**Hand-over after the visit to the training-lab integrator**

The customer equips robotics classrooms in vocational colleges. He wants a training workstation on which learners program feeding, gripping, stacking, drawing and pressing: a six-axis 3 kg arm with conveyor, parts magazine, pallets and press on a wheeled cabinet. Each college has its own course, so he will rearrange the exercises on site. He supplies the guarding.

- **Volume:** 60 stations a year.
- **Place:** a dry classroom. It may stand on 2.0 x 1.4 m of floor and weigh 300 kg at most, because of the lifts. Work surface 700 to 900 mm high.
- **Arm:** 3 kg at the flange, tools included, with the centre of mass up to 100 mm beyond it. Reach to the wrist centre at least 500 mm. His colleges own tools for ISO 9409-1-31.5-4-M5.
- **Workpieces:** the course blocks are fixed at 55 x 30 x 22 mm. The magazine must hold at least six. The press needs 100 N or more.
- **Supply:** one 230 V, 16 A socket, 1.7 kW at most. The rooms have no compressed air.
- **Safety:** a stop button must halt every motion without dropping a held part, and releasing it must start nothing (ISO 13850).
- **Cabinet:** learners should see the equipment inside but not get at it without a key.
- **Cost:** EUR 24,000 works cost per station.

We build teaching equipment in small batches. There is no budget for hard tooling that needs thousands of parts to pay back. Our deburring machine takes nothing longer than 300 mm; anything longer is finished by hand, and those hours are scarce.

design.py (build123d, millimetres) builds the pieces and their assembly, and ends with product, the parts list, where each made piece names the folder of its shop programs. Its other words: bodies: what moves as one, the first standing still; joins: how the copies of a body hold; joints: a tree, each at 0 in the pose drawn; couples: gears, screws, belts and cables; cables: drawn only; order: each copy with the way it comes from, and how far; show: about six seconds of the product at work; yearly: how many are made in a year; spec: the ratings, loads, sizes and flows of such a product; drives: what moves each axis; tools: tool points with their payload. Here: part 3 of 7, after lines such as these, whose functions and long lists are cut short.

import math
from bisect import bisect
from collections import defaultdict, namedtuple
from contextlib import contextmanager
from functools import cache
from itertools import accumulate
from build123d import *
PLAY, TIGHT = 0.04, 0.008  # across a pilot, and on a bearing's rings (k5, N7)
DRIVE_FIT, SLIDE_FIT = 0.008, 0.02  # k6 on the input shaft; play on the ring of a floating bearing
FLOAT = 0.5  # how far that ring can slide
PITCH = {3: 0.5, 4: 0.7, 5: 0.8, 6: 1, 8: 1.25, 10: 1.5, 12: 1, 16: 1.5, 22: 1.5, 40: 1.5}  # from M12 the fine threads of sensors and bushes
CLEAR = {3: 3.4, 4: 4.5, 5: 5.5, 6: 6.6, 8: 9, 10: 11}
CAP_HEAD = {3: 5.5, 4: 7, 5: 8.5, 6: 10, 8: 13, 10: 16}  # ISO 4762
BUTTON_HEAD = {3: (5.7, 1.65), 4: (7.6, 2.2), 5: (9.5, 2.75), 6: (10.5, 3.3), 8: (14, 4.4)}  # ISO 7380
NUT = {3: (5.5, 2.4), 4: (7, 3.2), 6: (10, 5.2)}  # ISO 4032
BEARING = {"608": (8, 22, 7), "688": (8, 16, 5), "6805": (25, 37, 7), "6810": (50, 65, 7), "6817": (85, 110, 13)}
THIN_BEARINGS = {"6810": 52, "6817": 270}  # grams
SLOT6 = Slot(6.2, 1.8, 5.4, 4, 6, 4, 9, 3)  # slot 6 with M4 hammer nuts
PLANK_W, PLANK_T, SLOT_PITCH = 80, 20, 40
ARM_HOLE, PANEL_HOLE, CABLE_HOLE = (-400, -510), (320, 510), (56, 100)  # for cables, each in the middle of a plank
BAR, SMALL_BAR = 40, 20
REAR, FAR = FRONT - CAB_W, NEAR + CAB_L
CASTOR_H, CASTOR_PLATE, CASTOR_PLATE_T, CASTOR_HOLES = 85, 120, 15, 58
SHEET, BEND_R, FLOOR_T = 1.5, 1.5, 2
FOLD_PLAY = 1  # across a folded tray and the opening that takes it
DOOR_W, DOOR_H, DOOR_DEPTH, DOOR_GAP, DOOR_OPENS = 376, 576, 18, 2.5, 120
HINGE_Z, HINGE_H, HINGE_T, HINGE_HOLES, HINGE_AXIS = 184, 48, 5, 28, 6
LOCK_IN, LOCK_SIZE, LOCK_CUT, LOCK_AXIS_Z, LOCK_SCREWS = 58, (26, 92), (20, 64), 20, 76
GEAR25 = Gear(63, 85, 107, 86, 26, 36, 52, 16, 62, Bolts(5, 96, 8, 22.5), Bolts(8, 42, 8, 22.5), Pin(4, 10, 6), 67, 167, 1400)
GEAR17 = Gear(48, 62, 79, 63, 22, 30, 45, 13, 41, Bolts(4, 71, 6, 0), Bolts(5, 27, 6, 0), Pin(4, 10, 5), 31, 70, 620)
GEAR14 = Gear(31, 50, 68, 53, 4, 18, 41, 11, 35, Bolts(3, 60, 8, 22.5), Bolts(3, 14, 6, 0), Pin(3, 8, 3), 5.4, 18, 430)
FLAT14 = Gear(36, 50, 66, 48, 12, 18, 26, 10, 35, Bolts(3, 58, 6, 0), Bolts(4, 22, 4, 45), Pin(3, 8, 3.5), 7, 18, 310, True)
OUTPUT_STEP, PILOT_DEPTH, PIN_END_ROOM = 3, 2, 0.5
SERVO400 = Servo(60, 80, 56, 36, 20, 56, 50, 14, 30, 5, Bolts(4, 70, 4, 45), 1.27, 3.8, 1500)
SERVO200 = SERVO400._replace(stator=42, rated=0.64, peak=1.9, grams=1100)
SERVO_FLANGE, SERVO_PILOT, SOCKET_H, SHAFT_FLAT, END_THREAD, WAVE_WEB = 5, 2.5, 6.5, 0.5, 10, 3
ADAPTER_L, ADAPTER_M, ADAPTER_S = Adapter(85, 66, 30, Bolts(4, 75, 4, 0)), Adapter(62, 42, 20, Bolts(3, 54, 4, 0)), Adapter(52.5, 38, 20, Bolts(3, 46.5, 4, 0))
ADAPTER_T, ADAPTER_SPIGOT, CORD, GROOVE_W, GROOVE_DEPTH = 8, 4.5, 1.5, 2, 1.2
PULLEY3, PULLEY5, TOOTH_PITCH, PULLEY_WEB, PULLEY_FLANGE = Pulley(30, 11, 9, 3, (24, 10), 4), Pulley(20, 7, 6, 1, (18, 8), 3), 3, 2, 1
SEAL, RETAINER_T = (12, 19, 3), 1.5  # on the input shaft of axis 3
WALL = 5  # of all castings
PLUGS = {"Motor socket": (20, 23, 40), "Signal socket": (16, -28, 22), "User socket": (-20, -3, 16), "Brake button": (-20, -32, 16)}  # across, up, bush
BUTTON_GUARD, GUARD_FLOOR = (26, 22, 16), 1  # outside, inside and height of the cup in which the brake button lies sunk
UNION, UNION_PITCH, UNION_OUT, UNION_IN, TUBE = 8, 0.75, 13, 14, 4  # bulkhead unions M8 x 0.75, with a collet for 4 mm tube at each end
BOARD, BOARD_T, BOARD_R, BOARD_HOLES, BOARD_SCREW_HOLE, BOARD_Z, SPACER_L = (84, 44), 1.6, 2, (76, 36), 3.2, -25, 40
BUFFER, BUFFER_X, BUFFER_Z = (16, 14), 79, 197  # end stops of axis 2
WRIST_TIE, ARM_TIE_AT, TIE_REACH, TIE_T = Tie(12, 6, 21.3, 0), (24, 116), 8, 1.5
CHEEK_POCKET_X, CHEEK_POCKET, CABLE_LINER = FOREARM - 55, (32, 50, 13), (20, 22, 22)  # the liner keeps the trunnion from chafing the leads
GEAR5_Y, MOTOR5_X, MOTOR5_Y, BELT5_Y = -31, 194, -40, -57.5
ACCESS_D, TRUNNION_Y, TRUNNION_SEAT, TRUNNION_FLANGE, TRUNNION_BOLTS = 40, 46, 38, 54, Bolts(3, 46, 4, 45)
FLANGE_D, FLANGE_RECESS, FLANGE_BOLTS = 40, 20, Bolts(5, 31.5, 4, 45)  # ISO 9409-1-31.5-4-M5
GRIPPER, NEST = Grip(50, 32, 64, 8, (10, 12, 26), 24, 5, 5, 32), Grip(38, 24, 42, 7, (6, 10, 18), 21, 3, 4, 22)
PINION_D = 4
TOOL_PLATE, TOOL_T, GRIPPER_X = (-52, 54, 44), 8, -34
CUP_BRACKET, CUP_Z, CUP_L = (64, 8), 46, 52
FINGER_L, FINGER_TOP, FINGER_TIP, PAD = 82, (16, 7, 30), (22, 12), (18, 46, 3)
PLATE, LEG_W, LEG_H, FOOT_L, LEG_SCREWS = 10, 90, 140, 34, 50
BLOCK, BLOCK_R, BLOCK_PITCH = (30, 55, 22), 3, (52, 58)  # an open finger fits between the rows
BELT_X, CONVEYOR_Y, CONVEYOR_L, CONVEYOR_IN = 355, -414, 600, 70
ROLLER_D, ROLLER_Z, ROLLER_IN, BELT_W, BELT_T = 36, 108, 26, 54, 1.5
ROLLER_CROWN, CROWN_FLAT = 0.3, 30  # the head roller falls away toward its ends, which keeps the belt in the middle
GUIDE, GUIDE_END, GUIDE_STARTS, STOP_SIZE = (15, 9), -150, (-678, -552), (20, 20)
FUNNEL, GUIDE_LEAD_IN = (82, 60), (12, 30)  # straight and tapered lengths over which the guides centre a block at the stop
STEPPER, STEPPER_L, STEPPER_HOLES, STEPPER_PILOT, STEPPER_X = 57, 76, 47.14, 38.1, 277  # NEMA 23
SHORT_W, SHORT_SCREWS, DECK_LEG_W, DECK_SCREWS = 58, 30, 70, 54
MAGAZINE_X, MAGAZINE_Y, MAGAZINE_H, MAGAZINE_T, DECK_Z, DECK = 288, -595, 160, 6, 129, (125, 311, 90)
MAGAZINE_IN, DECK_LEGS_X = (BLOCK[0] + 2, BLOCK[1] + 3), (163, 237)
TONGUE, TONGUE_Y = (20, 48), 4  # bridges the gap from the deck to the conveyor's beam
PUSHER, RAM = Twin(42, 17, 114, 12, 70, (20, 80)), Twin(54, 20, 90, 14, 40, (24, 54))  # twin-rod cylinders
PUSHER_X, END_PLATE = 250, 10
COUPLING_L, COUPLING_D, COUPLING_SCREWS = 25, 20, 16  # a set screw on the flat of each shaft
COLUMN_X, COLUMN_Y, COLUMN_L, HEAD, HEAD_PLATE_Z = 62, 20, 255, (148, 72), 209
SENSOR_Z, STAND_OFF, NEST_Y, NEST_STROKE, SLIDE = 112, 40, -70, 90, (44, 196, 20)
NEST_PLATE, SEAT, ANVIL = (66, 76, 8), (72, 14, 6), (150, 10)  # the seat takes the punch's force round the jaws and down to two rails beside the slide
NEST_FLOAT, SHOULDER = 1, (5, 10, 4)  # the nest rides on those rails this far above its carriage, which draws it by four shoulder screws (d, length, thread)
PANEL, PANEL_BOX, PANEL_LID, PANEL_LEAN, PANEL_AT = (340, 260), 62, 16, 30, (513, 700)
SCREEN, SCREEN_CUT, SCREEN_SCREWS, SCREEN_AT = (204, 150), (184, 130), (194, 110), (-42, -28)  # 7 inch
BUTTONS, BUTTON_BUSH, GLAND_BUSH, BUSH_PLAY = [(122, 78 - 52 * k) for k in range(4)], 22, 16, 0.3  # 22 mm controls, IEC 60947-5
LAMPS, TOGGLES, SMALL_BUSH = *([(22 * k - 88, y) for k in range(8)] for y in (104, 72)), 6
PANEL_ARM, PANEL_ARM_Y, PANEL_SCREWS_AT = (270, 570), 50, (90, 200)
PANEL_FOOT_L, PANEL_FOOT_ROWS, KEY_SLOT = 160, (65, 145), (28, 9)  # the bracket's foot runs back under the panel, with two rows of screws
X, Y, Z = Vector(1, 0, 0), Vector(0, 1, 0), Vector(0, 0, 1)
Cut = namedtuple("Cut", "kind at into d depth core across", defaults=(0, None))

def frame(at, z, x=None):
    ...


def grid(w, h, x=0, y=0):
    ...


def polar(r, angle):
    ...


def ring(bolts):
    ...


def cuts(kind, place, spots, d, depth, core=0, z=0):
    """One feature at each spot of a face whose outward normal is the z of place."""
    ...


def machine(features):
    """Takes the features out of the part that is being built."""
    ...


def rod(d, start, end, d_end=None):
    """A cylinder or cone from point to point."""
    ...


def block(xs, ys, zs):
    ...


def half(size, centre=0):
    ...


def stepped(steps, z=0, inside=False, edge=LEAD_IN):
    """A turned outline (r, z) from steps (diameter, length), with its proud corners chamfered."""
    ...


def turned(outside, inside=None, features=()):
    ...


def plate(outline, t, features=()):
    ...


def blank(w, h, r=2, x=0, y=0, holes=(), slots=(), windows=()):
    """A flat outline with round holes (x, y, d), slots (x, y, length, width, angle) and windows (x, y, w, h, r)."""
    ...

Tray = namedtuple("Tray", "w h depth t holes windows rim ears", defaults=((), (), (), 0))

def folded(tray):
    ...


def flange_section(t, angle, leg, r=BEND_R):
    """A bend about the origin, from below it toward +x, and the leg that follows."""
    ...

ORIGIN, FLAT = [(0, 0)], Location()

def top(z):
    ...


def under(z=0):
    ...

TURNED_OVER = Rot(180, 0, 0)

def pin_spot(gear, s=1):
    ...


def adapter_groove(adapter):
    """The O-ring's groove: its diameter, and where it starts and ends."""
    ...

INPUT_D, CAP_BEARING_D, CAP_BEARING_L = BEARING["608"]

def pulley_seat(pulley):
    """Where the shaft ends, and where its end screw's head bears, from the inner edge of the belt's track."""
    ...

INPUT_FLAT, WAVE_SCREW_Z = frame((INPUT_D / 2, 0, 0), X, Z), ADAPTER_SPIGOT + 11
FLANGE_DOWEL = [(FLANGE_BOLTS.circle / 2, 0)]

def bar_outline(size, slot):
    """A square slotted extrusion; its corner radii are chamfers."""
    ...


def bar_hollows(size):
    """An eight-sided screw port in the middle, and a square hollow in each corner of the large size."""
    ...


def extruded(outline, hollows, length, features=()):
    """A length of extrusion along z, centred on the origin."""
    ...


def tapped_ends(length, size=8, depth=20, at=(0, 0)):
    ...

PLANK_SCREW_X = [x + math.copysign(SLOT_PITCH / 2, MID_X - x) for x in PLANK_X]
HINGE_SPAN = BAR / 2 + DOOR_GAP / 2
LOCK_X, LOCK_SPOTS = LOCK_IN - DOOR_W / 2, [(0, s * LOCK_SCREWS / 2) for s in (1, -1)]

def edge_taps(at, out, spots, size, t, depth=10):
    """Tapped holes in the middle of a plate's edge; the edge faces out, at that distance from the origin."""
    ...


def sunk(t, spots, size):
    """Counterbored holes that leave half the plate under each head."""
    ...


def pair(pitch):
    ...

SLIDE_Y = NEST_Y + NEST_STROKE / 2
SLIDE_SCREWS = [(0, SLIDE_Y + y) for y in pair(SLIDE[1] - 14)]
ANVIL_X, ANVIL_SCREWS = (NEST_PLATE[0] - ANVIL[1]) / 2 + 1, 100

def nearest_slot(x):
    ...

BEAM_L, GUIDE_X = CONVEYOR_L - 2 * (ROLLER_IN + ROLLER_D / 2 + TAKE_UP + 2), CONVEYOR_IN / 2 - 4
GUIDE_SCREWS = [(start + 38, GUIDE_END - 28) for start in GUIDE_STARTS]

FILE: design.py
def crowned(outline):
    """A roller's outline with its barrel's ends made smaller."""
    eased = [(r - ROLLER_CROWN * (r > ROLLER_D / 2 - 1), z) for r, z in outline]
    return [*(p for p in eased if p[1] < 0), *((ROLLER_D / 2, z) for z in pair(CROWN_FLAT)), *(p for p in eased if p[1] > 0)]


JOURNAL, DRIVE_STUB = BEARING["608"][0], 13
ROLLER_STEPS = [(JOURNAL + TIGHT, BEARING["608"][2]), (11.5, 2), (ROLLER_D, CONVEYOR_IN - 4), (11.5, 2)]
ROLLER_START = -CONVEYOR_IN / 2 - BEARING["608"][2]
TAIL_ROLLER_OUTSIDE = stepped([*ROLLER_STEPS, ROLLER_STEPS[0]], ROLLER_START, edge=0.4)
HEAD_ROLLER_OUTSIDE = crowned(stepped([*ROLLER_STEPS, ROLLER_STEPS[0], (JOURNAL, DRIVE_STUB)], ROLLER_START, edge=0.4))
HEAD_ROLLER_CUTS = cuts("pocket", frame((JOURNAL / 2, 0, HEAD_ROLLER_OUTSIDE[-1][1]), X, Z), [(-3, 0)], (16, 16), SHAFT_FLAT, 3.5)


@cache
def make_head_roller():
    return turned(HEAD_ROLLER_OUTSIDE, None, HEAD_ROLLER_CUTS)


@cache
def make_tail_roller():
    return turned(TAIL_ROLLER_OUTSIDE)


GUIDE_CENTRE, STOP_Y = (BELT_W + 1 + GUIDE[0]) / 2, GUIDE_END - 12
GUIDE_SPOT, FUNNEL_W = GUIDE_X - GUIDE_CENTRE, (BELT_W - BLOCK[0]) / 2


def guide_cuts(k):
    """Screw holes, and the rebate under the part that reaches over the belt."""
    s = (1, -1)[k]
    return (cuts("drill", top(GUIDE[1]), [(s * GUIDE_SPOT, y - GUIDE_END) for y in GUIDE_SCREWS[k]], CLEAR[3], GUIDE[1]) + cuts("thread", top(GUIDE[1]), [(0, STOP_Y - GUIDE_END)], 4, GUIDE[1])
            + cuts("pocket", under(), [(-s * (GUIDE[0] / 2 + 9), sum(FUNNEL) / 2)], (18, sum(FUNNEL) + 16), BELT_T + 1, 5.5))


def guide_outline(k):
    """It narrows the lane to a millimetre more than a block; the short one, beside the magazine, starts with a lead-in."""
    s, edge, start = (1, -1)[k], GUIDE[0] / 2, GUIDE_STARTS[k] - GUIDE_END
    entry = [(-edge, start + GUIDE_LEAD_IN[1]), (GUIDE_LEAD_IN[0] - edge, start)] if k else [(-edge, start)]
    corners = [(edge, start), (edge, 0), (-edge - FUNNEL_W, 0), (-edge - FUNNEL_W, -FUNNEL[0]), (-edge, -sum(FUNNEL)), *entry]
    with BuildSketch() as flat:
        Polygon(*[(s * x, y) for x, y in corners][::s], align=None)
    return flat.sketch


@cache
def make_long_guide():
    return plate(guide_outline(0), GUIDE[1], guide_cuts(0))


@cache
def make_short_guide():
    return plate(guide_outline(1), GUIDE[1], guide_cuts(1))


STOP_W = 2 * GUIDE_CENTRE + GUIDE[0]
END_STOP_CUTS = (cuts("drill", top(STOP_SIZE[1]), [(x, 0) for x in pair(2 * GUIDE_CENTRE)], CLEAR[4], STOP_SIZE[1])
                 + [Cut("thread", Vector(0, STOP_SIZE[0] / 2, STOP_SIZE[1] / 2 - 1), -Y, 12, STOP_SIZE[0], 0, X)])


def end_stop_outline():
    return blank(STOP_W, STOP_SIZE[0], 0)


@cache
def make_end_stop():
    return plate(end_stop_outline(), STOP_SIZE[1], END_STOP_CUTS)


SHORT_LEG_HOLES = sunk(PLATE, [(x, PLATE / 2) for x in pair(SHORT_SCREWS)], 4)
STEPPER_CUTS = SHORT_LEG_HOLES + cuts("thread", top(PLATE), grid(STEPPER_HOLES, STEPPER_HOLES, 0, ROLLER_Z), 4, PLATE)
DECK_LEG_H = DECK_Z - PLATE
DECK_LEG_CUTS = SHORT_LEG_HOLES + edge_taps(DECK_LEG_H, Y, pair(DECK_SCREWS), 4, PLATE)
SHORT_FOOT_BOLTS = [(0, STEPPER_X - nearest_slot(STEPPER_X - 10))]
SHORT_FOOT_CUTS = edge_taps(0, -Y, pair(SHORT_SCREWS), 4, PLATE, 8) + cuts("drill", top(PLATE), SHORT_FOOT_BOLTS, CLEAR[6], PLATE)


def stepper_bracket_outline():
    return blank(SHORT_W, ROLLER_Z + 31, 0, 0, (ROLLER_Z + 31) / 2, holes=[(0, ROLLER_Z, STEPPER_PILOT + 0.4)])


def deck_leg_outline():
    return blank(DECK_LEG_W, DECK_LEG_H, 0, 0, DECK_LEG_H / 2, windows=[(0, 60, 30, 70, 5)])


def short_foot_outline():
    return blank(SHORT_W, 30, 0, 0, 15)


@cache
def make_stepper_bracket():
    return plate(stepper_bracket_outline(), PLATE, STEPPER_CUTS)


@cache
def make_deck_leg():
    return plate(deck_leg_outline(), PLATE, DECK_LEG_CUTS)


@cache
def make_short_foot():
    return plate(short_foot_outline(), PLATE, SHORT_FOOT_CUTS)


MAGAZINE_SIDE_Y, MAGAZINE_FOOT = pair(MAGAZINE_IN[1] + MAGAZINE_T), 20
DECK_LEG_SPOTS = [(x + s * PLATE / 2, y) for x, s in zip(DECK_LEGS_X, (-1, 1)) for y in pair(DECK_SCREWS)]
MAGAZINE_SPOTS = [(MAGAZINE_X + x, y) for x in pair(MAGAZINE_FOOT) for y in MAGAZINE_SIDE_Y]
PUSHER_SPOTS = [(PUSHER_X - h, 0) for h in PUSHER.holes]
DECK_CUTS = sunk(PLATE, DECK_LEG_SPOTS, 4) + cuts("drill", top(PLATE), MAGAZINE_SPOTS, CLEAR[3], PLATE) + cuts("drill", top(PLATE), PUSHER_SPOTS, CLEAR[4], PLATE)
DECK_CUTS += cuts("thread", top(PLATE), [(MAGAZINE_X, 0)], 12, PLATE)  # for the sensor that sees the lowest block


def deck_outline():
    with BuildSketch() as flat:
        with Locations(((DECK[0] + DECK[1]) / 2, 0)):
            RectangleRounded(DECK[1] - DECK[0], DECK[2], 2)
        with Locations((BELT_X - CONVEYOR_IN / 2 - 0.5 - TONGUE[0] / 2, TONGUE_Y)):
            RectangleRounded(*TONGUE, 2)
    return flat.sketch


@cache
def make_magazine_deck():
    return plate(deck_outline(), PLATE, DECK_CUTS)


MAGAZINE_SCREW_Z, MAGAZINE_GATE, MAGAZINE_FACE_T = (46, 96, 146), BLOCK[2] + 2, 3
MAGAZINE_SIDE_CUTS = edge_taps(0, -Y, pair(MAGAZINE_FOOT), 3, MAGAZINE_T, 8) + [c for out in (X, -X) for c in edge_taps(MAGAZINE_IN[0] / 2, out, MAGAZINE_SCREW_Z, 3, MAGAZINE_T, 6)]
MAGAZINE_FACE_CUTS = cuts("drill", top(MAGAZINE_FACE_T), [(y, z) for y in MAGAZINE_SIDE_Y for z in MAGAZINE_SCREW_Z], CLEAR[3], MAGAZINE_FACE_T)


def magazine_side_outline():
    return blank(MAGAZINE_IN[0], MAGAZINE_H, 0, 0, MAGAZINE_H / 2, windows=[(0, 86, 13, 132, 3)])


def magazine_face_outline():
    high = MAGAZINE_H - MAGAZINE_GATE
    return blank(MAGAZINE_IN[1] + 2 * MAGAZINE_T, high, 0, 0, MAGAZINE_GATE + high / 2, windows=[(0, 53 + 42 * k, 42, 21, 3) for k in range(3)])


@cache
def make_magazine_side():
    return plate(magazine_side_outline(), MAGAZINE_T, MAGAZINE_SIDE_CUTS)


@cache
def make_magazine_face():
    return plate(magazine_face_outline(), MAGAZINE_FACE_T, MAGAZINE_FACE_CUTS)


PUSHER_NOSE, PUSHER_TAIL, PUSHER_W, PUSHER_H, PUSHER_TAIL_T = MAGAZINE_X - BLOCK[0] / 2 - 3 - PUSHER_X - END_PLATE, 62, 40, BLOCK[2] - 1, 3
END_PLATE_SCREWS = 24
PUSHER_FACE = frame((PUSHER_NOSE, 0, PUSHER.t / 2 - 0.5), X)
PUSHER_CUTS = (cuts("spot", PUSHER_FACE, [(y, 0) for y in pair(END_PLATE_SCREWS)], 8, 5) + cuts("drill", PUSHER_FACE, [(y, 0) for y in pair(END_PLATE_SCREWS)], CLEAR[4], PUSHER_NOSE)
               + cuts("pocket", under(), [(-PUSHER_TAIL / 2 - 4, 0)], (PUSHER_TAIL + 8, PUSHER_W + 16), PUSHER_H - PUSHER_TAIL_T, 7))


def pusher_outline():
    return blank(PUSHER_NOSE + PUSHER_TAIL, PUSHER_W, 0, (PUSHER_NOSE - PUSHER_TAIL) / 2)


@cache
def make_pusher():
    return plate(pusher_outline(), PUSHER_H, PUSHER_CUTS)


# ================================================================ press
COLUMN_CUTS = tapped_ends(COLUMN_L, 5, 14)[1:]
HEAD_SCREWS, RAM_TOP = grid(2 * COLUMN_X, 48), 48
RAM_SPOTS = [(0, RAM_TOP - RAM.length + h) for h in RAM.holes]
HEAD_CUTS = sunk(PLATE, HEAD_SCREWS + RAM_SPOTS, 4)
BRACKET_T = 5


@cache
def make_column():
    return extruded(bar_outline(SMALL_BAR, SLOT6), bar_hollows(SMALL_BAR), COLUMN_L, COLUMN_CUTS)


def head_plate_outline():
    return blank(*HEAD, 2)


@cache
def make_head_plate():
    return plate(head_plate_outline(), PLATE, HEAD_CUTS)


PUNCH_L, PUNCH_WEB = 20, 8
PUNCH_OUTSIDE, PUNCH_INSIDE = stepped([(18, PUNCH_L)]), [(CLEAR[4] / 2, 0), (CLEAR[4] / 2, PUNCH_WEB), (4, PUNCH_WEB), (4, PUNCH_L)]


@cache
def make_punch():
    return turned(PUNCH_OUTSIDE, PUNCH_INSIDE)


SENSOR_REACH, SENSOR_BAR_X = COLUMN_Y - NEST_Y, 10
SENSOR_ARM_CUTS = cuts("thread", top(BRACKET_T), [(SENSOR_REACH, 0)], 12, BRACKET_T)
SENSOR_BAR_CUTS = cuts("thread", top(BRACKET_T), [(SENSOR_BAR_X, 0)], 12, BRACKET_T)


def sensor_arm_outline():
    return blank(SENSOR_REACH + 24, 24, 3, SENSOR_REACH / 2 + 2, holes=[(0, 0, CLEAR[4])], slots=[(SENSOR_REACH / 2, 0, 44, 6, 0)])


def sensor_bar_outline():
    return blank(2 * COLUMN_X + SMALL_BAR, 24, 2, holes=[(x, 0, CLEAR[4]) for x in pair(2 * COLUMN_X)], slots=[(-26, 0, 44, 6, 0)])


@cache
def make_sensor_arm():
    return plate(sensor_arm_outline(), BRACKET_T, SENSOR_ARM_CUTS)


@cache
def make_sensor_bar():
    return plate(sensor_bar_outline(), BRACKET_T, SENSOR_BAR_CUTS)


CARRIAGE_SCREWS, NEST_PLATE_T, SEAT_SCREWS = grid(30, 38), NEST_PLATE[2], 50
NEST_SCREWS = [*((x, 0) for x in pair(NEST.pitch)), *((0, y) for y in pair(SEAT_SCREWS))]
NEST_PLATE_CUTS = (cuts("drill", top(NEST_PLATE_T), CARRIAGE_SCREWS, SHOULDER[0] + 0.2, NEST_PLATE_T) + cuts("drill", top(NEST_PLATE_T), NEST_SCREWS, CLEAR[4], NEST_PLATE_T)
                   + cuts("spot", under(), NEST_SCREWS, 8, 4.5))
SEAT_H, SEAT_GAP = NEST.body + NEST.guide + NEST.tang[2] + 0.5, BLOCK[1] + 1
SEAT_CUTS = (cuts("pocket", top(SEAT[1]), [(0, (NEST.body + NEST.guide - 6) / 2)], (NEST.t + 4, NEST.body + NEST.guide + 12), SEAT[1] + 0.5, 5.5)
             + cuts("pocket", frame((0, SEAT_H + 3, SEAT[1] / 2), Y), ORIGIN, (SEAT_GAP, SEAT[1] + 14), 3, 5.5) + edge_taps(0, -Y, pair(SEAT_SCREWS), 4, SEAT[1]))
ANVIL_H = SLIDE[2] + NEST_FLOAT
ANVIL_CUTS = edge_taps(0, -Y, pair(ANVIL_SCREWS), 4, ANVIL[1], 12)


def symmetric(right):
    with BuildSketch() as flat:
        Polygon(*right, *((-x, y) for x, y in right[::-1]), align=None)
    return flat.sketch


def nest_seat_outline():
    """A bridge between the jaws, with a sloped end stop at each end of the block."""
    return symmetric([(SEAT[0] / 2, 0), (SEAT[0] / 2, SEAT_H + SEAT[2]), (SEAT_GAP / 2 + SEAT[2] - 2, SEAT_H + SEAT[2]), (SEAT_GAP / 2 - 1.7, SEAT_H + 0.3)])


def anvil_outline():
    return symmetric([(ANVIL[0] / 2, 0), (ANVIL[0] / 2, ANVIL_H - 1), (ANVIL[0] / 2 - 5, ANVIL_H)])

@cache
def make_nest_seat():
    return plate(nest_seat_outline(), SEAT[1], SEAT_CUTS)


@cache
def make_anvil():
    return plate(anvil_outline(), ANVIL[1], ANVIL_CUTS)


def nest_plate_outline():
    return blank(*NEST_PLATE[:2])


@cache
def make_nest_plate():
    return plate(nest_plate_outline(), NEST_PLATE_T, NEST_PLATE_CUTS)


def tang_holes(grip):
    """Heights of a jaw's two tapped holes, from the top of the guide."""
    return grip.tang[2] - 4, grip.tang[2] - 4 - (12 if grip is GRIPPER else 8)


NEST_JAW, NEST_JAW_Z = (24, 25, 20), 1  # it stands 8 above the tangs
NEST_JAW_CUTS = [c for z in tang_holes(NEST) for c in cuts("spot", top(NEST_JAW[2]), [(0, z)], 6.5, NEST_JAW[2] - 6) + cuts("drill", top(NEST_JAW[2]), [(0, z)], CLEAR[3], NEST_JAW[2])]


def nest_jaw_outline():
    return blank(*NEST_JAW[:2], 0, 0, NEST_JAW_Z + NEST_JAW[1] / 2)


@cache
def make_nest_jaw():
    return plate(nest_jaw_outline(), NEST_JAW[2], NEST_JAW_CUTS)


# ================================================================ tools on the flange
TOOL_SCREWS = [(GRIPPER_X, y) for y in pair(GRIPPER.pitch)]
TOOL_CUTS = (cuts("drill", top(TOOL_T), ring(FLANGE_BOLTS) + TOOL_SCREWS, CLEAR[5], TOOL_T) + cuts("ream", top(TOOL_T), FLANGE_DOWEL, 5, TOOL_T + 1)
             + edge_taps(TOOL_PLATE[1], X, pair(24), 4, TOOL_T))


def tool_plate_outline():
    return blank(TOOL_PLATE[1] - TOOL_PLATE[0], TOOL_PLATE[2], 0, (TOOL_PLATE[0] + TOOL_PLATE[1]) / 2)


@cache
def make_tool_plate():
    return plate(tool_plate_outline(), TOOL_T, TOOL_CUTS)


CUP_CUTS = cuts("drill", top(CUP_BRACKET[1]), [(y, TOOL_T / 2) for y in pair(24)], CLEAR[4], CUP_BRACKET[1]) + cuts("thread", top(CUP_BRACKET[1]), [(0, CUP_Z)], 8, CUP_BRACKET[1])


def cup_bracket_outline():
    with BuildSketch() as flat:
        Rectangle(TOOL_PLATE[2], CUP_BRACKET[0], align=(Align.CENTER, Align.MIN))
        chamfer(flat.vertices().group_by(Axis.Y)[-1], 10)
    return flat.sketch


@cache
def make_cup_bracket():
    return plate(cup_bracket_outline(), CUP_BRACKET[1], CUP_CUTS)


FINGER_Z = 7
PAD_Y = FINGER_Z + FINGER_L - PAD[1] / 2 - 2
PAD_SCREWS = [(0, PAD_Y + y) for y in pair(24)]
FINGER_CUTS = (cuts("pocket", top(FINGER_TIP[1]), [(0, FINGER_Z + FINGER_TOP[2] / 2 - 2)], (FINGER_TIP[0] + 14, FINGER_TOP[2] + 4), FINGER_TIP[1] - FINGER_TOP[1], 6.5)
               + cuts("drill", top(FINGER_TOP[1]), [(0, z) for z in tang_holes(GRIPPER)], CLEAR[3], FINGER_TOP[1]) + cuts("thread", top(FINGER_TIP[1]), PAD_SCREWS, 3, FINGER_TIP[1]))
PAD_CUTS = cuts("sink", top(PAD[2]), PAD_SCREWS, 6.9, 0) + cuts("drill", top(PAD[2]), PAD_SCREWS, CLEAR[3], PAD[2])


def finger_outline():
    return symmetric([(FINGER_TOP[0] / 2, FINGER_Z - 1), (FINGER_TOP[0] / 2, FINGER_Z + FINGER_TOP[2] - 4), (FINGER_TIP[0] / 2, FINGER_Z + FINGER_TOP[2]), (FINGER_TIP[0] / 2, FINGER_Z + FINGER_L)])


def finger_pad_outline():
    return blank(*PAD[:2], 2, 0, PAD_Y)


@cache
def make_finger():
    return plate(finger_outline(), FINGER_TIP[1], FINGER_CUTS)


@cache
def make_finger_pad():
    return plate(finger_pad_outline(), PAD[2], PAD_CUTS)


# ================================================================ touch panel
PANEL_MOUNT = grid(*PANEL_SCREWS_AT)
PANEL_GLAND, LID_SCREW_Z = (-110, -90), 10
LID_SPOTS = [(turn, y) for turn in (0, 2) for y in pair(PANEL[1] - 40)]
PANEL_TRAY = Tray(PANEL[0] - 2 * SHEET - FOLD_PLAY, PANEL[1] - 2 * SHEET - FOLD_PLAY, PANEL_BOX, SHEET, [*((*s, CLEAR[6]) for s in PANEL_MOUNT), (*PANEL_GLAND, GLAND_BUSH + BUSH_PLAY)],
                  rim=[(turn, y, PANEL_BOX + 3 - LID_SCREW_Z, 4.2) for turn, y in LID_SPOTS])
LID_TRAY = Tray(*PANEL, PANEL_LID, SHEET, [*((-x, y, BUTTON_BUSH + BUSH_PLAY) for x, y in BUTTONS), *((-x, y, SMALL_BUSH + BUSH_PLAY) for x, y in LAMPS + TOGGLES),
                                            *((-x, y, CLEAR[3]) for x, y in grid(*SCREEN_SCREWS, *SCREEN_AT))],
                [(-SCREEN_AT[0], SCREEN_AT[1], *SCREEN_CUT, 1)], [(turn, y, LID_SCREW_Z, CLEAR[3]) for turn, y in LID_SPOTS])


@cache
def make_panel_box():
    return folded(PANEL_TRAY)


@cache
def make_panel_lid():
    return folded(LID_TRAY)


PANEL_ARM_L, PANEL_ARM_MID = PANEL_ARM[1] - PANEL_ARM[0], (PANEL_ARM[0] + PANEL_ARM[1]) / 2
PANEL_ARM_BOLTS = (nearest_slot(PANEL_ARM[0] + 25), nearest_slot(PANEL_ARM[1] - 70))


@cache
def make_panel_arm():
    return extruded(bar_outline(SMALL_BAR, SLOT6), bar_hollows(SMALL_BAR), PANEL_ARM_L)


# A bracket bent round a radius of its thickness: its foot lies on z = 0 toward -x, its leg rises at the angle. Holes are (along, across, d) from the bend's ends,
# and the leg's slots (along, across, length, width).
Bracket = namedtuple("Bracket", "w t foot leg angle foot_holes leg_holes leg_slots", defaults=((),))


def bent(bracket):
    w, t, foot, leg, angle = bracket[:5]
    with BuildPart() as piece:
        extrude(blank(foot, w, 0, -foot / 2, holes=[(-x, y, d) for x, y, d in bracket.foot_holes]), amount=t)
        extrude(Plane.XZ * Pos(0, 2 * t) * flange_section(t, angle, leg, t), amount=w / 2, both=True)
        add([bracket_leg(bracket) * rod(d, (x, y, 0), (x, y, t)) for x, y, d in bracket.leg_holes], mode=Mode.SUBTRACT)
        for x, y, length, width in bracket.leg_slots:
            with BuildSketch(bracket_leg(bracket) * Pos(x, y)):
                SlotOverall(length, width)
            extrude(amount=t, mode=Mode.SUBTRACT)
    return piece.part


def bracket_leg(bracket):
    """The leg's outer face, from the end of the bend."""
    return top(2 * bracket.t) * Rot(0, -bracket.angle, 0) * top(-2 * bracket.t)


PANEL_BRACKET_T = 5
KEY_SLOT_AT = (PANEL_FOOT_ROWS[0] + polar(1.5 * PANEL_BRACKET_T, PANEL_LEAN)[0]) / polar(1, PANEL_LEAN)[1]  # a straight key reaches the front row through the leg
PANEL_BRACKET = Bracket(2 * PANEL_ARM_Y + SMALL_BAR, PANEL_BRACKET_T, PANEL_FOOT_L, 246, 90 + PANEL_LEAN, [(x, y, CLEAR[4]) for x in PANEL_FOOT_ROWS for y in pair(2 * PANEL_ARM_Y)],
                        [(PANEL[1] / 2 + y, x, CLEAR[6]) for x, y in PANEL_MOUNT], [(KEY_SLOT_AT, y, *KEY_SLOT) for y in pair(2 * PANEL_ARM_Y)])
REGULATOR_BRACKET = Bracket(60, 4, 40, 158, 90, [(22, y, CLEAR[6]) for y in pair(SLOT_PITCH)], [(142, y, CLEAR[4]) for y in pair(28)])


@cache
def make_panel_bracket():
    return bent(PANEL_BRACKET)


@cache
def make_regulator_bracket():
    return bent(REGULATOR_BRACKET)


# ================================================================ bought parts
def assembled(solids, less=(), features=()):
    with BuildPart() as part:
        add(list(solids))
        if less:
            add(list(less), mode=Mode.SUBTRACT)
        if features:
            machine(features)
    return part.part


def disc(d, z0, z1, x=0, y=0):
    return rod(d, (x, y, z0), (x, y, z1))


def hexagon(flats, z0, z1, x=0, y=0):
    corners = [(x + a, y + b, z0) for a, b in (polar(flats / math.sqrt(3), 60 * k) for k in range(6))]
    return Solid.extrude(Face(Wire.make_polygon(corners)), (0, 0, z1 - z0))


def slab(w, h, r, z0, z1, x=0, y=0):
    return top(z0) * plate(blank(w, h, r, x, y), z1 - z0)


def shank(size, length):
    tip = min(0.12 * size, 0.6)
    return [(size / 2 - tip, -length), (size / 2, tip - length)]


@cache
def make_cap_screw(size, length):
    r = CAP_HEAD[size] / 2
    return assembled([turned([*shank(size, length), (size / 2, 0), (r, 0), (r, 0.9 * size), (0.9 * r, size)])], [hexagon(0.8 * size, 0.45 * size, size)])


@cache
def make_button_screw(size, length):
    d, h = BUTTON_HEAD[size]
    return assembled([turned([*shank(size, length), (size / 2, 0), (d / 2, 0), (d / 2, 0.15 * h), (0.45 * d, 0.4 * h), (0.38 * size, h)])], [hexagon(0.6 * size, 0.4 * h, h)])


@cache
def make_sunk_screw(size, length):
    return assembled([turned([*shank(size, length), (size / 2, -0.62 * size), (1.12 * size, 0)])], [hexagon(0.62 * size, -0.4 * size, 0)])


@cache
def make_set_screw(size, length):
    return assembled([turned([*shank(size, length), (size / 2, 0)])], [hexagon(size / 2, -size / 2, 0)])


SHOULDER_THREAD = 6


@cache
def make_shoulder_screw():
    """Its shoulder stands on z = 0."""
    d, length, size = SHOULDER
    return assembled([turned([*shank(size, SHOULDER_THREAD), (size / 2, 0), *stepped([(d, length), (d + 4, 4)], edge=0.2)])], [hexagon(3, length + 2, length + 4)])


@cache
def make_nut(size):
    flats, h = NUT[size]
    return assembled([hexagon(flats, 0, h)], [disc(size, 0, h)])


@cache
def make_dowel(d, length):
    return turned(stepped([(d, length)]))


@cache
def make_stud(size):
    return turned([(size / 2, 0), (size / 2, 10 - 0.12 * size), (0.38 * size, 10)])


@cache
def make_clinch_nut():
    return turned([(2.1, -0.9), (2.1, 0), (3.15, 0), (3.15, 1.5)], [(1.5, -0.9), (1.5, 1.5)])


def through_thread(size, length):
    return cuts("thread", top(length), ORIGIN, size, length)


@cache
def make_slot_nut(slot):
    """A hammer nut: it drops through the slot's mouth and turns a quarter under the lips."""
    return assembled([disc(slot.nut_l, 0, slot.nut_t) & block(half(slot.nut_l), half(slot.mouth - 0.4), (0, slot.nut_t))], features=through_thread(slot.screw, slot.nut_t))


@cache
def make_bearing_ring(name, outer):
    bore, d, width = BEARING[name]
    r, ball = (bore + 0.32 * (d - bore)) / 2 + 0.03 * outer, (d - bore) / 12
    race = [(r, 0), *[(r, width / 2 - ball), (r + ball, width / 2), (r, width / 2 + ball)] * (name in THIN_BEARINGS), (r, width)]
    return turned(stepped([(d, width)], edge=0.3), race) if outer else turned(race, stepped([(bore, width)], 0, True, 0.3))


@cache
def make_o_ring(adapter):
    return Solid.make_torus(adapter_groove(adapter)[0] / 2 + CORD / 2, CORD / 2)


def d_shaft(d, z0, z1, flat_from=None):
    """A shaft with a flat toward +x."""
    return disc(d, z0, z1) - block((d / 2 - SHAFT_FLAT, d), half(2 * d), (z0 if flat_from is None else flat_from, z1))


# Servo motor: the flange face is z = 0 and the shaft points to +z; both sockets open to the rear, but on motor 1.
def rotor_d(servo):
    return 0.5 * servo.frame


def sockets(servo):
    """The mouths of the power socket (motor and brake) and the encoder socket, where a finger reaches them once the motor is in."""
    r, tail = (servo.tail + SOCKET_H) / 2, -servo.stator - servo.brake
    if servo is SERVO200:
        return [Vector(x, 0, tail - servo.encoder - 3) for x in (-12, 12)]
    if servo is SERVO400:
        return [Vector(*polar(r, angle), tail - 6) for angle in (-18, 18)]
    return Vector(*polar(r, -12), -servo.stator - 12), Vector(*polar(r, 18), tail - 6)


SIDE_SOCKETS = [Vector(SERVO400.tail / 2 + 8, y, -SERVO400.stator - SERVO400.brake - 5) for y in (9, -9)]  # motor 1 has its sockets facing the base's window


def socket_block(servo, which, length):
    at = sockets(servo)[which]
    return Pos(at) * Rot(0, 0, math.degrees(math.atan2(at.Y, at.X))) * block((-SOCKET_H / 2 - 2, SOCKET_H / 2), half(servo.frame / 6), (0, length))


def shaft_end_cuts(servo):
    return cuts("thread", top(servo.shaft_l), ORIGIN, servo.end_screw, END_THREAD)


@cache
def make_servo_stator(servo):
    r = CAP_HEAD[servo.bolts.size] + 1.5
    case = block(half(servo.frame), half(servo.frame), (-servo.stator, 0)) & disc(servo.corner, -servo.stator, 0)
    reliefs = [disc(r, -servo.stator, -SERVO_FLANGE, *s) for s in ring(servo.bolts)] + [disc(r + 2, -servo.stator, -SERVO_FLANGE, 1.12 * x, 1.12 * y) for x, y in ring(servo.bolts)]
    inside = [disc(rotor_d(servo) + 1, 6 - servo.stator, -8), disc(servo.shaft + 0.08, -servo.stator, SERVO_PILOT)]
    return assembled([case, disc(servo.pilot, 0, SERVO_PILOT)], reliefs + inside, cuts("drill", FLAT, ring(servo.bolts), CLEAR[servo.bolts.size], SERVO_FLANGE))


@cache
def make_servo_rotor(servo):
    tail = -servo.stator - servo.brake
    return assembled([d_shaft(servo.shaft, tail - 8, servo.shaft_l, 6), disc(rotor_d(servo), 6.1 - servo.stator, -8.1),
                      disc(servo.tail - 12, tail + 5, tail + 8), disc(servo.tail - 12, tail - 8, tail - 6.5)], features=shaft_end_cuts(servo))


@cache
def make_servo_brake(servo):
    tail = -servo.stator - servo.brake
    return assembled([disc(servo.tail, tail, -servo.stator), *[socket_block(servo, 0, 12)] * (servo.frame < SERVO400.frame)], [disc(servo.shaft + 1, tail, -servo.stator), disc(servo.tail - 10, tail + 4.8, tail + 8.2)])


@cache
def make_servo_encoder(servo, side_entry=False):
    tail = -servo.stator - servo.brake
    blocks = [Pos(at) * block((-12, 0), half(10), half(10)) for at in SIDE_SOCKETS] if side_entry else [socket_block(servo, which, 6) for which in (0, 1)[servo.frame < SERVO400.frame:]]
    return assembled([turned(stepped([(servo.tail, servo.encoder)], tail - servo.encoder, edge=1.5)), *blocks], [disc(servo.shaft + 1, tail - 6, tail), disc(servo.tail - 10, tail - 10, tail - 5)])


# Strain-wave unit: the output face is z = 0, the input is at -z.
def case_cuts(gear):
    return cuts("drill", top(-gear.front), ring(gear.bolts), CLEAR[gear.bolts.size], gear.back - gear.front)


def output_cuts(gear):
    pin = gear.pin
    return cuts("thread", FLAT, ring(gear.output), gear.output.size, gear.race - 1) + cuts("spot", FLAT, pin_spot(gear), pin.d + SLIDE_FIT, pin.length - pin.seat + PIN_END_ROOM)


def adapter_of(gear):
    return None if gear is FLAT14 else {GEAR25.cup: ADAPTER_L, GEAR17.cup: ADAPTER_M, GEAR14.cup: ADAPTER_S}[gear.cup]


def spline_cuts(gear):
    adapter = adapter_of(gear)
    return cuts("thread", under(-gear.length), ring(adapter.bolts), adapter.bolts.size, 10) if adapter else []


def raceway(gear, r):
    mid, depth = -(OUTPUT_STEP + gear.race) / 2, gear.race / 5
    return [(r, mid - depth), (r + depth, mid), (r, mid + depth)]


@cache
def make_bearing_case(gear):
    r, room = gear.hub / 2 + 0.04, gear.cup / 2 + 1.5
    outside = stepped([(gear.flange, gear.back - gear.front), (gear.body, gear.front - OUTPUT_STEP)], -gear.back)
    return turned(outside, [(room, -gear.back), (room, -gear.race - 0.5), (r, -gear.race - 0.5), *raceway(gear, r), (r, -OUTPUT_STEP)], case_cuts(gear))


PILOT_D, PILOT_L, PILOT_RELIEF = *BEARING["688"][1:], 13  # the bearings of a belted unit's input


@cache
def make_output_ring(gear):
    r = gear.hub / 2
    seat = cuts("spot", under(-gear.race), ORIGIN, PILOT_D - TIGHT, PILOT_L) + cuts("spot", under(-gear.race), ORIGIN, PILOT_RELIEF, PILOT_L + 1)
    return turned([(r, -gear.race), *raceway(gear, r), (r, -0.4), (r - 0.4, 0)], None, output_cuts(gear) + seat * gear.belted)


def cup_end(gear):
    return -gear.length + 0.5 + (ADAPTER_SPIGOT if adapter_of(gear) else PILOT_L)


@cache
def make_flexspline(gear):
    r, end, root, hub, hole = gear.cup / 2, cup_end(gear), -gear.race, max(gear.cup / 4, 10.5), (PILOT_D / 2 + 0.2) * gear.belted
    return turned([(r, end), (r, root - 1), (hub, root - 1), (hub, root)], [(r - 0.5, end), (r - 0.5, root - 1.5), (hub, root - 1.5), (hub, root - 2.5), (hole, root - 2.5), (hole, root)])


@cache
def make_circular_spline(gear):
    adapter, end, r = adapter_of(gear), cup_end(gear), gear.cup / 2 + 0.05
    mouth = [(adapter.spigot / 2, -gear.length)] if adapter else [(PILOT_RELIEF / 2, -gear.length), (PILOT_RELIEF / 2, end - PILOT_L), (PILOT_D / 2, end - PILOT_L)]
    return turned(stepped([(gear.spigot, gear.length - gear.back)], -gear.length), [*mouth, (mouth[-1][0], end - 0.3), (r, end - 0.3), (r, -gear.back)], spline_cuts(gear))


def wave_cam(gear, hub, hub_end):
    end, r, width = cup_end(gear), gear.cup / 2 - 0.55, gear.cup / 6
    return turned([(r, end), (r, end + width), (r - 4, end + width), (r - 4, end + width - 2), (hub / 2, end + width - 2), (hub / 2, hub_end)])


def shaft_tip(gear, servo):
    return servo.shaft_l - ADAPTER_T - gear.length


@cache
def make_wave_generator(gear, servo):
    """It sits on the flat of the motor's shaft, and a screw draws it against the shaft's end."""
    tip = shaft_tip(gear, servo)
    return assembled([wave_cam(gear, 2 * servo.shaft, tip + WAVE_WEB)], [d_shaft(servo.shaft, cup_end(gear), tip), disc(CLEAR[servo.end_screw], tip, tip + WAVE_WEB)])


WAVE_HUB_D = 18
WAVE_SCREW = frame((WAVE_HUB_D / 2, 0, WAVE_SCREW_Z - GEAR17.length), X)
WAVE_CUTS = cuts("thread", WAVE_SCREW, ORIGIN, 4, WAVE_HUB_D / 2 - 3)


@cache
def make_elbow_wave_generator():
    end = WAVE_SCREW.position.Z + 4
    return assembled([wave_cam(GEAR17, WAVE_HUB_D, end)], [disc(INPUT_D, cup_end(GEAR17), end)], WAVE_CUTS)


BEND_SHAFT_END = BELT5_Y - GEAR5_Y - pulley_seat(PULLEY5)[0]
BEND_SHAFT_CUTS = cuts("thread", under(BEND_SHAFT_END), ORIGIN, PULLEY5.screw, END_THREAD)


@cache
def make_bend_wave_generator():
    """One with its shaft, which has a collar for each of its two bearings."""
    end, root = cup_end(FLAT14), -FLAT14.race
    return assembled([disc(FLAT14.cup - 1.1, end + 0.5, end + 6), disc(10.5, end, root), disc(INPUT_D, root, root + PILOT_L), TURNED_OVER * d_shaft(INPUT_D, -end, -BEND_SHAFT_END, PILOT_L - end)], features=BEND_SHAFT_CUTS)


@cache
def make_shaft_seal():
    """Its lip is drawn into the shaft that it presses on."""
    (bore, d, width), lip = SEAL, SEAL[0] / 2 - 0.2
    return turned([(d / 2 + 0.1, 0), (d / 2 + 0.1, width), (d / 2 - 0.8, width), (d / 2 - 0.8, 0.8), (bore / 2 + 1, 0.8), (bore / 2 + 0.6, width - 0.5)], [(bore / 2 + 0.3, 0), (lip, width - 1), (bore / 2 + 0.2, width - 0.5)])


def pulley_d(pulley):
    return pulley.teeth * TOOTH_PITCH / math.pi - 0.76


def hub_face(pulley):
    return frame((pulley.hub[0] / 2, 0, -PULLEY_FLANGE - pulley.hub[1] / 2), X)


def pulley_cuts(pulley, bore):
    return cuts("thread", hub_face(pulley), ORIGIN, pulley.screw, (pulley.hub[0] - bore) / 2 + 1)


def tooth_gaps(pulley):
    return [disc(1.9, 0, pulley.track, *polar(pulley_d(pulley) / 2 - 0.3, 360 * (k + 0.5) / pulley.teeth)) for k in range(pulley.teeth)]


# The two pulleys of a belt have one flange each, on opposite sides: together they guide it, and it goes on without being stretched over one.
@cache
def make_motor_pulley(pulley, bore):
    d, start = pulley_d(pulley), -PULLEY_FLANGE - pulley.hub[1]
    wheel = turned(stepped([pulley.hub, (d + 4, PULLEY_FLANGE), (d, pulley.track)], start, edge=0.2))
    return assembled([wheel], [disc(bore, start, pulley.track), *tooth_gaps(pulley)], pulley_cuts(pulley, bore))


@cache
def make_driven_pulley(pulley):
    """Its D-bore sits on the shaft's flat, and the end screw clamps its boss to the bearing."""
    d, (tip, head), end = pulley_d(pulley), pulley_seat(pulley), pulley.track + PULLEY_FLANGE
    wheel = turned(stepped([(INPUT_D + 2.5, pulley.boss), (d, pulley.track), (d + 4, PULLEY_FLANGE)], -pulley.boss, edge=0.2))
    bores = [d_shaft(INPUT_D, -pulley.boss, tip + FLOAT), disc(CLEAR[pulley.screw], 0, head), disc(BUTTON_HEAD[pulley.screw][0] + 1, head, end)]
    return assembled([wheel], bores + tooth_gaps(pulley))


@cache
def make_belt(d, centres, width, t):
    """A closed belt round two equal wheels, at the origin and along +x."""
    with BuildPart() as belt:
        with BuildSketch():
            with Locations((centres / 2, 0)):
                SlotCenterToCenter(centres, d + 2 * t)
                SlotCenterToCenter(centres, d + 0.02, mode=Mode.SUBTRACT)
        extrude(amount=width / 2, both=True)
    return belt.part


def male(size, start, end, pitch=None):
    return [{"male": True, "d": size, "pitch": pitch or PITCH[size], "from": [0, 0, start], "to": [0, 0, end]}]


@cache
def make_cable_liner():
    bore, d, length = CABLE_LINER
    return turned(stepped([(d + 0.04, length)], -length, edge=0.3), stepped([(bore, length)], -length, True, 0.3))


@cache
def make_access_plug():
    return turned(stepped([(ACCESS_D + 0.6, WALL), (ACCESS_D + 5, 1.5)], -WALL, edge=0.6), [(ACCESS_D / 2 - 2, -WALL), (ACCESS_D / 2 - 2, -0.5), (0, -0.5), (0, 1.5)])


@cache
def make_buffer():
    return turned([(2.5, -8), (2.5, 0), (BUFFER[0] / 2, 0), (BUFFER[0] / 2, BUFFER[1] - 2), (BUFFER[0] / 2 - 2, BUFFER[1])])


@cache
def make_stop_buffer(stop):
    """Polyurethane on a steel sleeve, which its screw clamps; the two are one solid."""
    d, height, screw = stop
    return turned(stepped([(d, height)], edge=1), [(screw / 2 + 0.25, 0), (screw / 2 + 0.25, height)])


@cache
def make_socket(name):
    """A round connector with its keyed plug, or a button; a ring nut draws its bush up from behind."""
    bush = PLUGS[name][2]
    head = [(bush - 3, 4)] if name == "Brake button" else [(bush + 1, 8), (bush + 4, 12), (bush - 2, 14)]
    return turned(stepped([(bush, BUSH_L), (bush + 5, 3), *head], -BUSH_L, edge=0.4))


BUSH_L, RING_NUT_T = 14, 4


@cache
def make_button_guard():
    """The button's collar clamps its floor to the plate."""
    outside, inside, height = BUTTON_GUARD
    return turned(stepped([(outside, height)]), stepped([(PLUGS["Brake button"][2] + BUSH_PLAY, GUARD_FLOOR), (inside, height - GUARD_FLOOR)], 0, True, 0.2))


@cache
def make_mains_inlet():
    return turned(stepped([(BUTTON_BUSH, BUSH_L), (32, 3), (27, 16)], -BUSH_L, edge=0.4))


@cache
def make_ring_nut(size):
    return assembled([hexagon(size + 4, 0, RING_NUT_T)], features=through_thread(size, RING_NUT_T))


@cache
def make_user_plug():
    return turned(stepped([(12, 10), (21, 6), (17, 14), (21, 12), (16, 22), (21, 20)], -10, edge=0.6))


@cache
def make_air_union():
    """It grips and seals a tube at each end; its collets and their seals are left off."""
    return assembled([disc(6.8, -UNION_IN, -11), disc(UNION, -11, 0), hexagon(10, 0, 4), disc(9, 4, UNION_OUT)], [disc(TUBE, -UNION_IN, -2), disc(2.5, -2, 1), disc(TUBE, 1, UNION_OUT)])


SPACER_CUTS = cuts("thread", top(SPACER_L), ORIGIN, 3, 10) + cuts("thread", under(), ORIGIN, 3, 10)


@cache
def make_spacer():
    return assembled([hexagon(5.5, 0, SPACER_L)], features=SPACER_CUTS)


# Parallel gripper: the base is z = 0, the jaws open along y.
def gripper_cuts(grip):
    return cuts("thread", under(), [(0, y) for y in pair(grip.pitch)], grip.screw, 10)


def jaw_cuts(grip):
    return [Cut("thread", Vector(0, grip.gap / 2 + grip.tang[0], grip.body + grip.guide + z), -Y, 3, grip.tang[0], 0, X) for z in tang_holes(grip)]


def rail_room(grip, y0, y1, play):
    z = grip.body + grip.guide
    return [block(half(grip.tang[1] + play), (y0, y1), (z - 2 - play, z + play)), block(half(grip.tang[1] + 4 + play), (y0, y1), (z - 5 - play / 2, z - 2 + play / 2))]


def pinion(grip, play):
    z = grip.body + grip.guide
    return disc(PINION_D + play, z - 10 - play / 2, z - 2 + play / 2)


@cache
def make_gripper_pinion(grip):
    return assembled([pinion(grip, 0)])


@cache
def make_gripper_body(grip):
    near, far = grip.gap / 2 - grip.stroke, grip.gap / 2 + grip.tang[0]
    grooves = [block((s * (grip.t / 2 - 3), s * grip.t), half(4, y), (0, grip.body - 6)) for s in (1, -1) for y in pair(grip.w / 2.4)]
    return assembled([slab(grip.t, grip.w, 3, 0, grip.body), block(half(grip.tang[1] + 10), half(grip.w + 8), (grip.body, grip.body + grip.guide))],
                     [*grooves, *(r for s in (1, -1) for r in rail_room(grip, s * near, s * far, 0.08)), rail_room(grip, -near, near, 0.08)[1], pinion(grip, 0.08)], gripper_cuts(grip))


@cache
def make_gripper_jaw(grip):
    ys, z = (grip.gap / 2, grip.gap / 2 + grip.tang[0]), grip.body + grip.guide
    rack = block((PINION_D / 2 + 0.04, PINION_D / 2 + 2.5), (-1, ys[0]), (z - 5, z - 2))
    return assembled([*rail_room(grip, *ys, 0), rack, block(half(grip.tang[1]), ys, (z, z + grip.tang[2]))], features=jaw_cuts(grip))


@cache
def make_suction_cup():
    """The rubber cup and its sprung stem are one solid."""
    return turned([(2, -34), (3.2, -34), (3.2, -24), (4, -24), (4, 0), (7, 0), (7, 4), (4, 4), (4, 10), (2, 10), (2, 36), (5, 36), (5, 44), (8.5, CUP_L - 1), (8.5, CUP_L)], [(1, -34), (1, 46), (7.5, CUP_L)])


# Twin-rod cylinder: its front face is x = 0, it lies on z = 0 and extends along +x.
def twin_cuts(twin):
    return cuts("thread", under(), [(-h, 0) for h in twin.holes], 4, 8)


def twin_plate_cuts(twin):
    return cuts("thread", frame((END_PLATE, 0, twin.t / 2), X), ORIGIN if twin is RAM else [(y, 0) for y in pair(END_PLATE_SCREWS)], 4, END_PLATE - 1)


def twin_rods(twin, d, start, end):
    return [rod(d, (start, y, twin.t / 2), (end, y, twin.t / 2)) for y in pair(twin.w / 2)]


@cache
def make_cylinder_body(twin):
    grooves = [block((-twin.length, 0), (s * (twin.w / 2 - 2), s * twin.w), half(4, twin.t / 2)) for s in (1, -1)]
    return assembled([block((-twin.length, 0), half(twin.w), (0, twin.t))], grooves + twin_rods(twin, twin.bore + 0.08, -twin.stroke - 21.1, -15) + twin_rods(twin, twin.bore / 2 + 0.08, -15, 0), twin_cuts(twin))


@cache
def make_cylinder_rod(twin):
    return assembled([block((0, END_PLATE), half(twin.w - 2), (0.5, twin.t - 0.5)), *twin_rods(twin, twin.bore / 2, -twin.stroke - 15, 0), *twin_rods(twin, twin.bore, -twin.stroke - 21, -twin.stroke - 15)], features=twin_plate_cuts(twin))


CARRIAGE_L, SLIDE_RAIL_H = 50, 12
CARRIAGE_CUTS = cuts("thread", top(SLIDE[2]), CARRIAGE_SCREWS, 4, SLIDE[2] - SLIDE_RAIL_H - 1)


def slide_rail(length, play):
    return [block(half(20 + play), half(length), (0, 8)), block(half(28 + play), half(length), (8 - play / 2, SLIDE_RAIL_H + play / 2))]


@cache
def make_slide_body():
    ends = [block(half(SLIDE[0]), (s * (NEST_STROKE + CARRIAGE_L) / 2, s * SLIDE[1] / 2), (0, SLIDE_RAIL_H)) for s in (1, -1)]
    return assembled(slide_rail(SLIDE[1], 0) + ends, features=cuts("drill", top(SLIDE_RAIL_H), [(x, y - SLIDE_Y) for x, y in SLIDE_SCREWS], CLEAR[5], SLIDE_RAIL_H))


@cache
def make_slide_carriage():
    return assembled([block(half(SLIDE[0]), half(CARRIAGE_L), (2, SLIDE[2]))], slide_rail(CARRIAGE_L, 0.08), CARRIAGE_CUTS)


STEPPER_SHAFT = 21
COUPLING_FACE = frame((COUPLING_D / 2, 0, COUPLING_L / 2), X, Z)
COUPLING_SPOTS = [(z, 0) for z in pair(COUPLING_SCREWS)]
COUPLING_CUTS = cuts("thread", COUPLING_FACE, COUPLING_SPOTS, 4, (COUPLING_D - JOURNAL) / 2 + 1)


@cache
def make_stepper_case():
    spots = grid(STEPPER_HOLES, STEPPER_HOLES)
    caps_and_stack = [slab(STEPPER, STEPPER, 4, z0, z1) for z0, z1 in ((-STEPPER_L, 12 - STEPPER_L), (12.6 - STEPPER_L, -12.6), (-12, 0))]
    return assembled([*caps_and_stack, slab(STEPPER - 1.2, STEPPER - 1.2, 4, -STEPPER_L, 0), disc(STEPPER_PILOT, 0, 1.6)],
                     [slab(18, 18, 4, -STEPPER_L, -5, 1.18 * x, 1.18 * y) for x, y in spots] + [disc(36, 8 - STEPPER_L, -8), disc(JOURNAL + 0.08, 3 - STEPPER_L, 1.6)], cuts("drill", FLAT, spots, 5, 5))


@cache
def make_stepper_rotor():
    return assembled([d_shaft(JOURNAL, 4 - STEPPER_L, STEPPER_SHAFT, 6), disc(35, 8.1 - STEPPER_L, -8.1)])


@cache
def make_coupling():
    return turned(stepped([(COUPLING_D, 9), (COUPLING_D - 2, COUPLING_L - 18), (COUPLING_D, 9)]), [(JOURNAL / 2, 0), (JOURNAL / 2, COUPLING_L)], COUPLING_CUTS)


@cache
def make_sensor():
    return turned(stepped([(8, 8), (15, 24), (12, 6), (19, 4), (12, 18)], -42, edge=0.4))


HINGE_STOP_R = 5.5


@cache
def make_hinge_leaf(on_door):
    """The pin lies along z; the frame's leaf lies toward +x, on y = -HINGE_AXIS."""
    s = -1 if on_door else 1
    leaf = block((s * DOOR_GAP / 2, s * (HINGE_SPAN + 8)), (-HINGE_AXIS, HINGE_T - HINGE_AXIS), half(HINGE_H))
    ends, middle = [(-HINGE_H / 2, -HINGE_H / 6), (HINGE_H / 6, HINGE_H / 2)], [(0.05 - HINGE_H / 6, HINGE_H / 6 - 0.05)]
    own, other = (middle, ends) if on_door else (ends, middle)
    holes = [rod(CLEAR[6], (s * HINGE_SPAN, -HINGE_AXIS, z), (s * HINGE_SPAN, 0, z)) for z in pair(HINGE_HOLES)]
    rooms = [disc(2 * HINGE_STOP_R + 0.6, a - 0.05 * on_door, b + 0.05 * on_door) if on_door else disc(2 * HINGE_STOP_R + 0.6, a - 0.05, b + 0.05) for a, b in other]
    knuckle = assembled([leaf, *(disc(2 * HINGE_STOP_R, *zs) for zs in own)], holes + rooms + [disc(5.08, -HINGE_H, HINGE_H)] * on_door)
    return knuckle if on_door else assembled([knuckle, disc(5, *half(HINGE_H))])


LOCK_DEPTH, CAM_T = DOOR_DEPTH + 1, 3
LOCK_CUTS, BARREL_CUTS = cuts("thread", FLAT, LOCK_SPOTS, 3, 4.2), cuts("thread", top(LOCK_DEPTH + CAM_T - 1.2), ORIGIN, 4, 10)


@cache
def make_lock_body():
    with BuildPart() as lock:
        with BuildSketch():
            SlotOverall(LOCK_SIZE[1], LOCK_SIZE[0], rotation=90)
        extrude(amount=-5, taper=15)
        add(slab(LOCK_CUT[0] - 0.5, LOCK_CUT[1] - 0.5, 3, 0, LOCK_DEPTH - 1))
        add([slab(14, 40, 6, -5, -4, 0, -12), disc(12.08, -5, LOCK_DEPTH, 0, LOCK_AXIS_Z), disc(15.08, -5, -2, 0, LOCK_AXIS_Z)], mode=Mode.SUBTRACT)
        machine(LOCK_CUTS)
    return lock.part


@cache
def make_lock_barrel():
    seat = LOCK_DEPTH - 0.9
    return assembled([disc(12, -2.05, seat), disc(15, -5.5, -2.05), block(half(6), half(6), (seat, seat + CAM_T - 0.3))], [block(half(1.5), half(8), (-6, -2.5))], BARREL_CUTS)


@cache
def make_lock_cam():
    return assembled([block((-LOCK_IN - 14, 9), half(16), (0, CAM_T))], [block(half(6.05), half(6.05), (0, CAM_T))])


CATCH_DROP = 38


@cache
def make_door_catch():
    """It hangs from the slot inside the top rail, at z = 0, and reaches along +z to the closed doors."""
    plate_ = block(half(70), (-CATCH_DROP, 10), (-5, 0))
    return assembled([plate_, block(half(70), (-CATCH_DROP, -CATCH_DROP + 10), (0, BAR - SHEET))], [block(half(14), (-CATCH_DROP, -CATCH_DROP + 10), (BAR - DOOR_DEPTH - 2, BAR)), disc(CLEAR[6], -5, 0)])

@cache
def make_castor():
    """A levelling castor, standing on its foot with its plate under z = 0; wheel, swivel and foot are one solid."""
    body = turned([(20, 16 - CASTOR_H), (33, 22 - CASTOR_H), (36, -36), (22, -16), (22, -6)])
    fork = [slab(44, 36, 8, -62, -26, 26), rod(50, (34, -12, 25 - CASTOR_H), (34, 12, 25 - CASTOR_H)), rod(14, (34, -20, 25 - CASTOR_H), (34, 20, 25 - CASTOR_H))]
    foot = [disc(14, 8 - CASTOR_H, -60, -14), disc(42, -CASTOR_H, 10 - CASTOR_H, -14)]
    return assembled([slab(73, 73, 8, -6, 0), body, *fork, *foot], [block((-40, -26), half(24), (-52, -38))], cuts("drill", FLAT, grid(CASTOR_HOLES, CASTOR_HOLES), CLEAR[6], 6))


@cache
def make_end_cap():
    """Its pegs' barbed ribs are drawn as a plain press fit."""
    return assembled([slab(BAR, BAR, 2, 0, 2.5), *(block(half(5.68, x), half(5.68, y), (-8, 0)) for x, y in grid(BAR - 9.6, BAR - 9.6))])


@cache
def make_column_cap():
    return assembled([slab(SMALL_BAR, SMALL_BAR, 1.5, 0, 2.5), disc(3.58, -8, 0)])


ANGLE_HOLE = PLANK_SCREW_X[0] - REAR


@cache
def make_angle_bracket():
    """A cast corner bracket: one leg on x = 0, the other under z = 0, with a web at each side."""
    webs = [Solid.extrude(Face(Wire.make_polygon([(0, y, 0), (-40, y, 0), (-40, y, -5), (-5, y, -40), (0, y, -40)])), (0, 3, 0)) for y in (-18, 15)]
    return assembled([block((-40, 0), half(36), (-5, 0)), block((-5, 0), half(36), (-40, 0)), *webs], [disc(CLEAR[6], -5, 0, ANGLE_HOLE), rod(CLEAR[6], (-5, 0, -BAR / 2), (0, 0, -BAR / 2))])


SMALL_ANGLE, SMALL_ANGLE_HOLE, SMALL_ANGLE_T = (28, 20, 20), 18, 3


@cache
def make_small_angle_bracket():
    """A cast corner bracket: its foot on z = 0 along +x, its back on x = 0, with a web at each side."""
    (foot, w, h), t = SMALL_ANGLE, SMALL_ANGLE_T
    webs = [Solid.extrude(Face(Wire.make_polygon([(0, y, 0), (foot, y, 0), (foot, y, t), (t, y, h), (0, y, h)])), (0, 2, 0)) for y in (-w / 2, w / 2 - 2)]
    return assembled([block((0, foot), half(w), (0, t)), block((0, t), half(w), (0, h)), *webs], [disc(CLEAR[6], 0, t, SMALL_ANGLE_HOLE), rod(CLEAR[4], (0, 0, SMALL_BAR / 2), (t, 0, SMALL_BAR / 2))])


@cache
def make_stand_off():
    return assembled([disc(10, 0, STAND_OFF)], [disc(CLEAR[4], 0, STAND_OFF)])


@cache
def make_grommet():
    """It lines a hole in a plank, with its rim on z = 0; its lower lip is drawn as a press fit."""
    w, l = CABLE_HOLE
    return assembled([slab(w + 0.6, l + 0.6, 12.3, -PLANK_T, 0), slab(w + 8, l + 8, 16, 0, 1.5)], [slab(w - 4, l - 4, 10, -PLANK_T, 1.5)])


@cache
def make_cable_tie(tie):
    """A screw-down tie: its eye on z = 0, and its band round cables that run along x."""
    across = frame((TIE_REACH, tie.off, tie.up), X)
    stem = block(half(4.8, TIE_REACH), half(6), (0, tie.up - tie.h / 2 - 0.5))
    return assembled([slab(15, 8, 3, 0, TIE_T, 3.5), stem, across * slab(tie.w + 2, tie.h + 2, 3, -2.4, 2.4)], [across * slab(tie.w, tie.h, 2, -2.4, 2.4), disc(CLEAR[4], 0, TIE_T)])


@cache
def make_tube_tie():
    """Drawn tight round the three tubes and the lead of the bow, which run along z."""
    bundle = 2 * TUBE - 0.6
    return assembled([slab(bundle + 1.6, bundle + 1.6, TUBE / 2 + 0.8, -1.8, 1.8), block(half(5), (bundle / 2 + 0.4, bundle / 2 + 4.5), half(4.6))], [slab(bundle, bundle, TUBE / 2, -3, 3)])
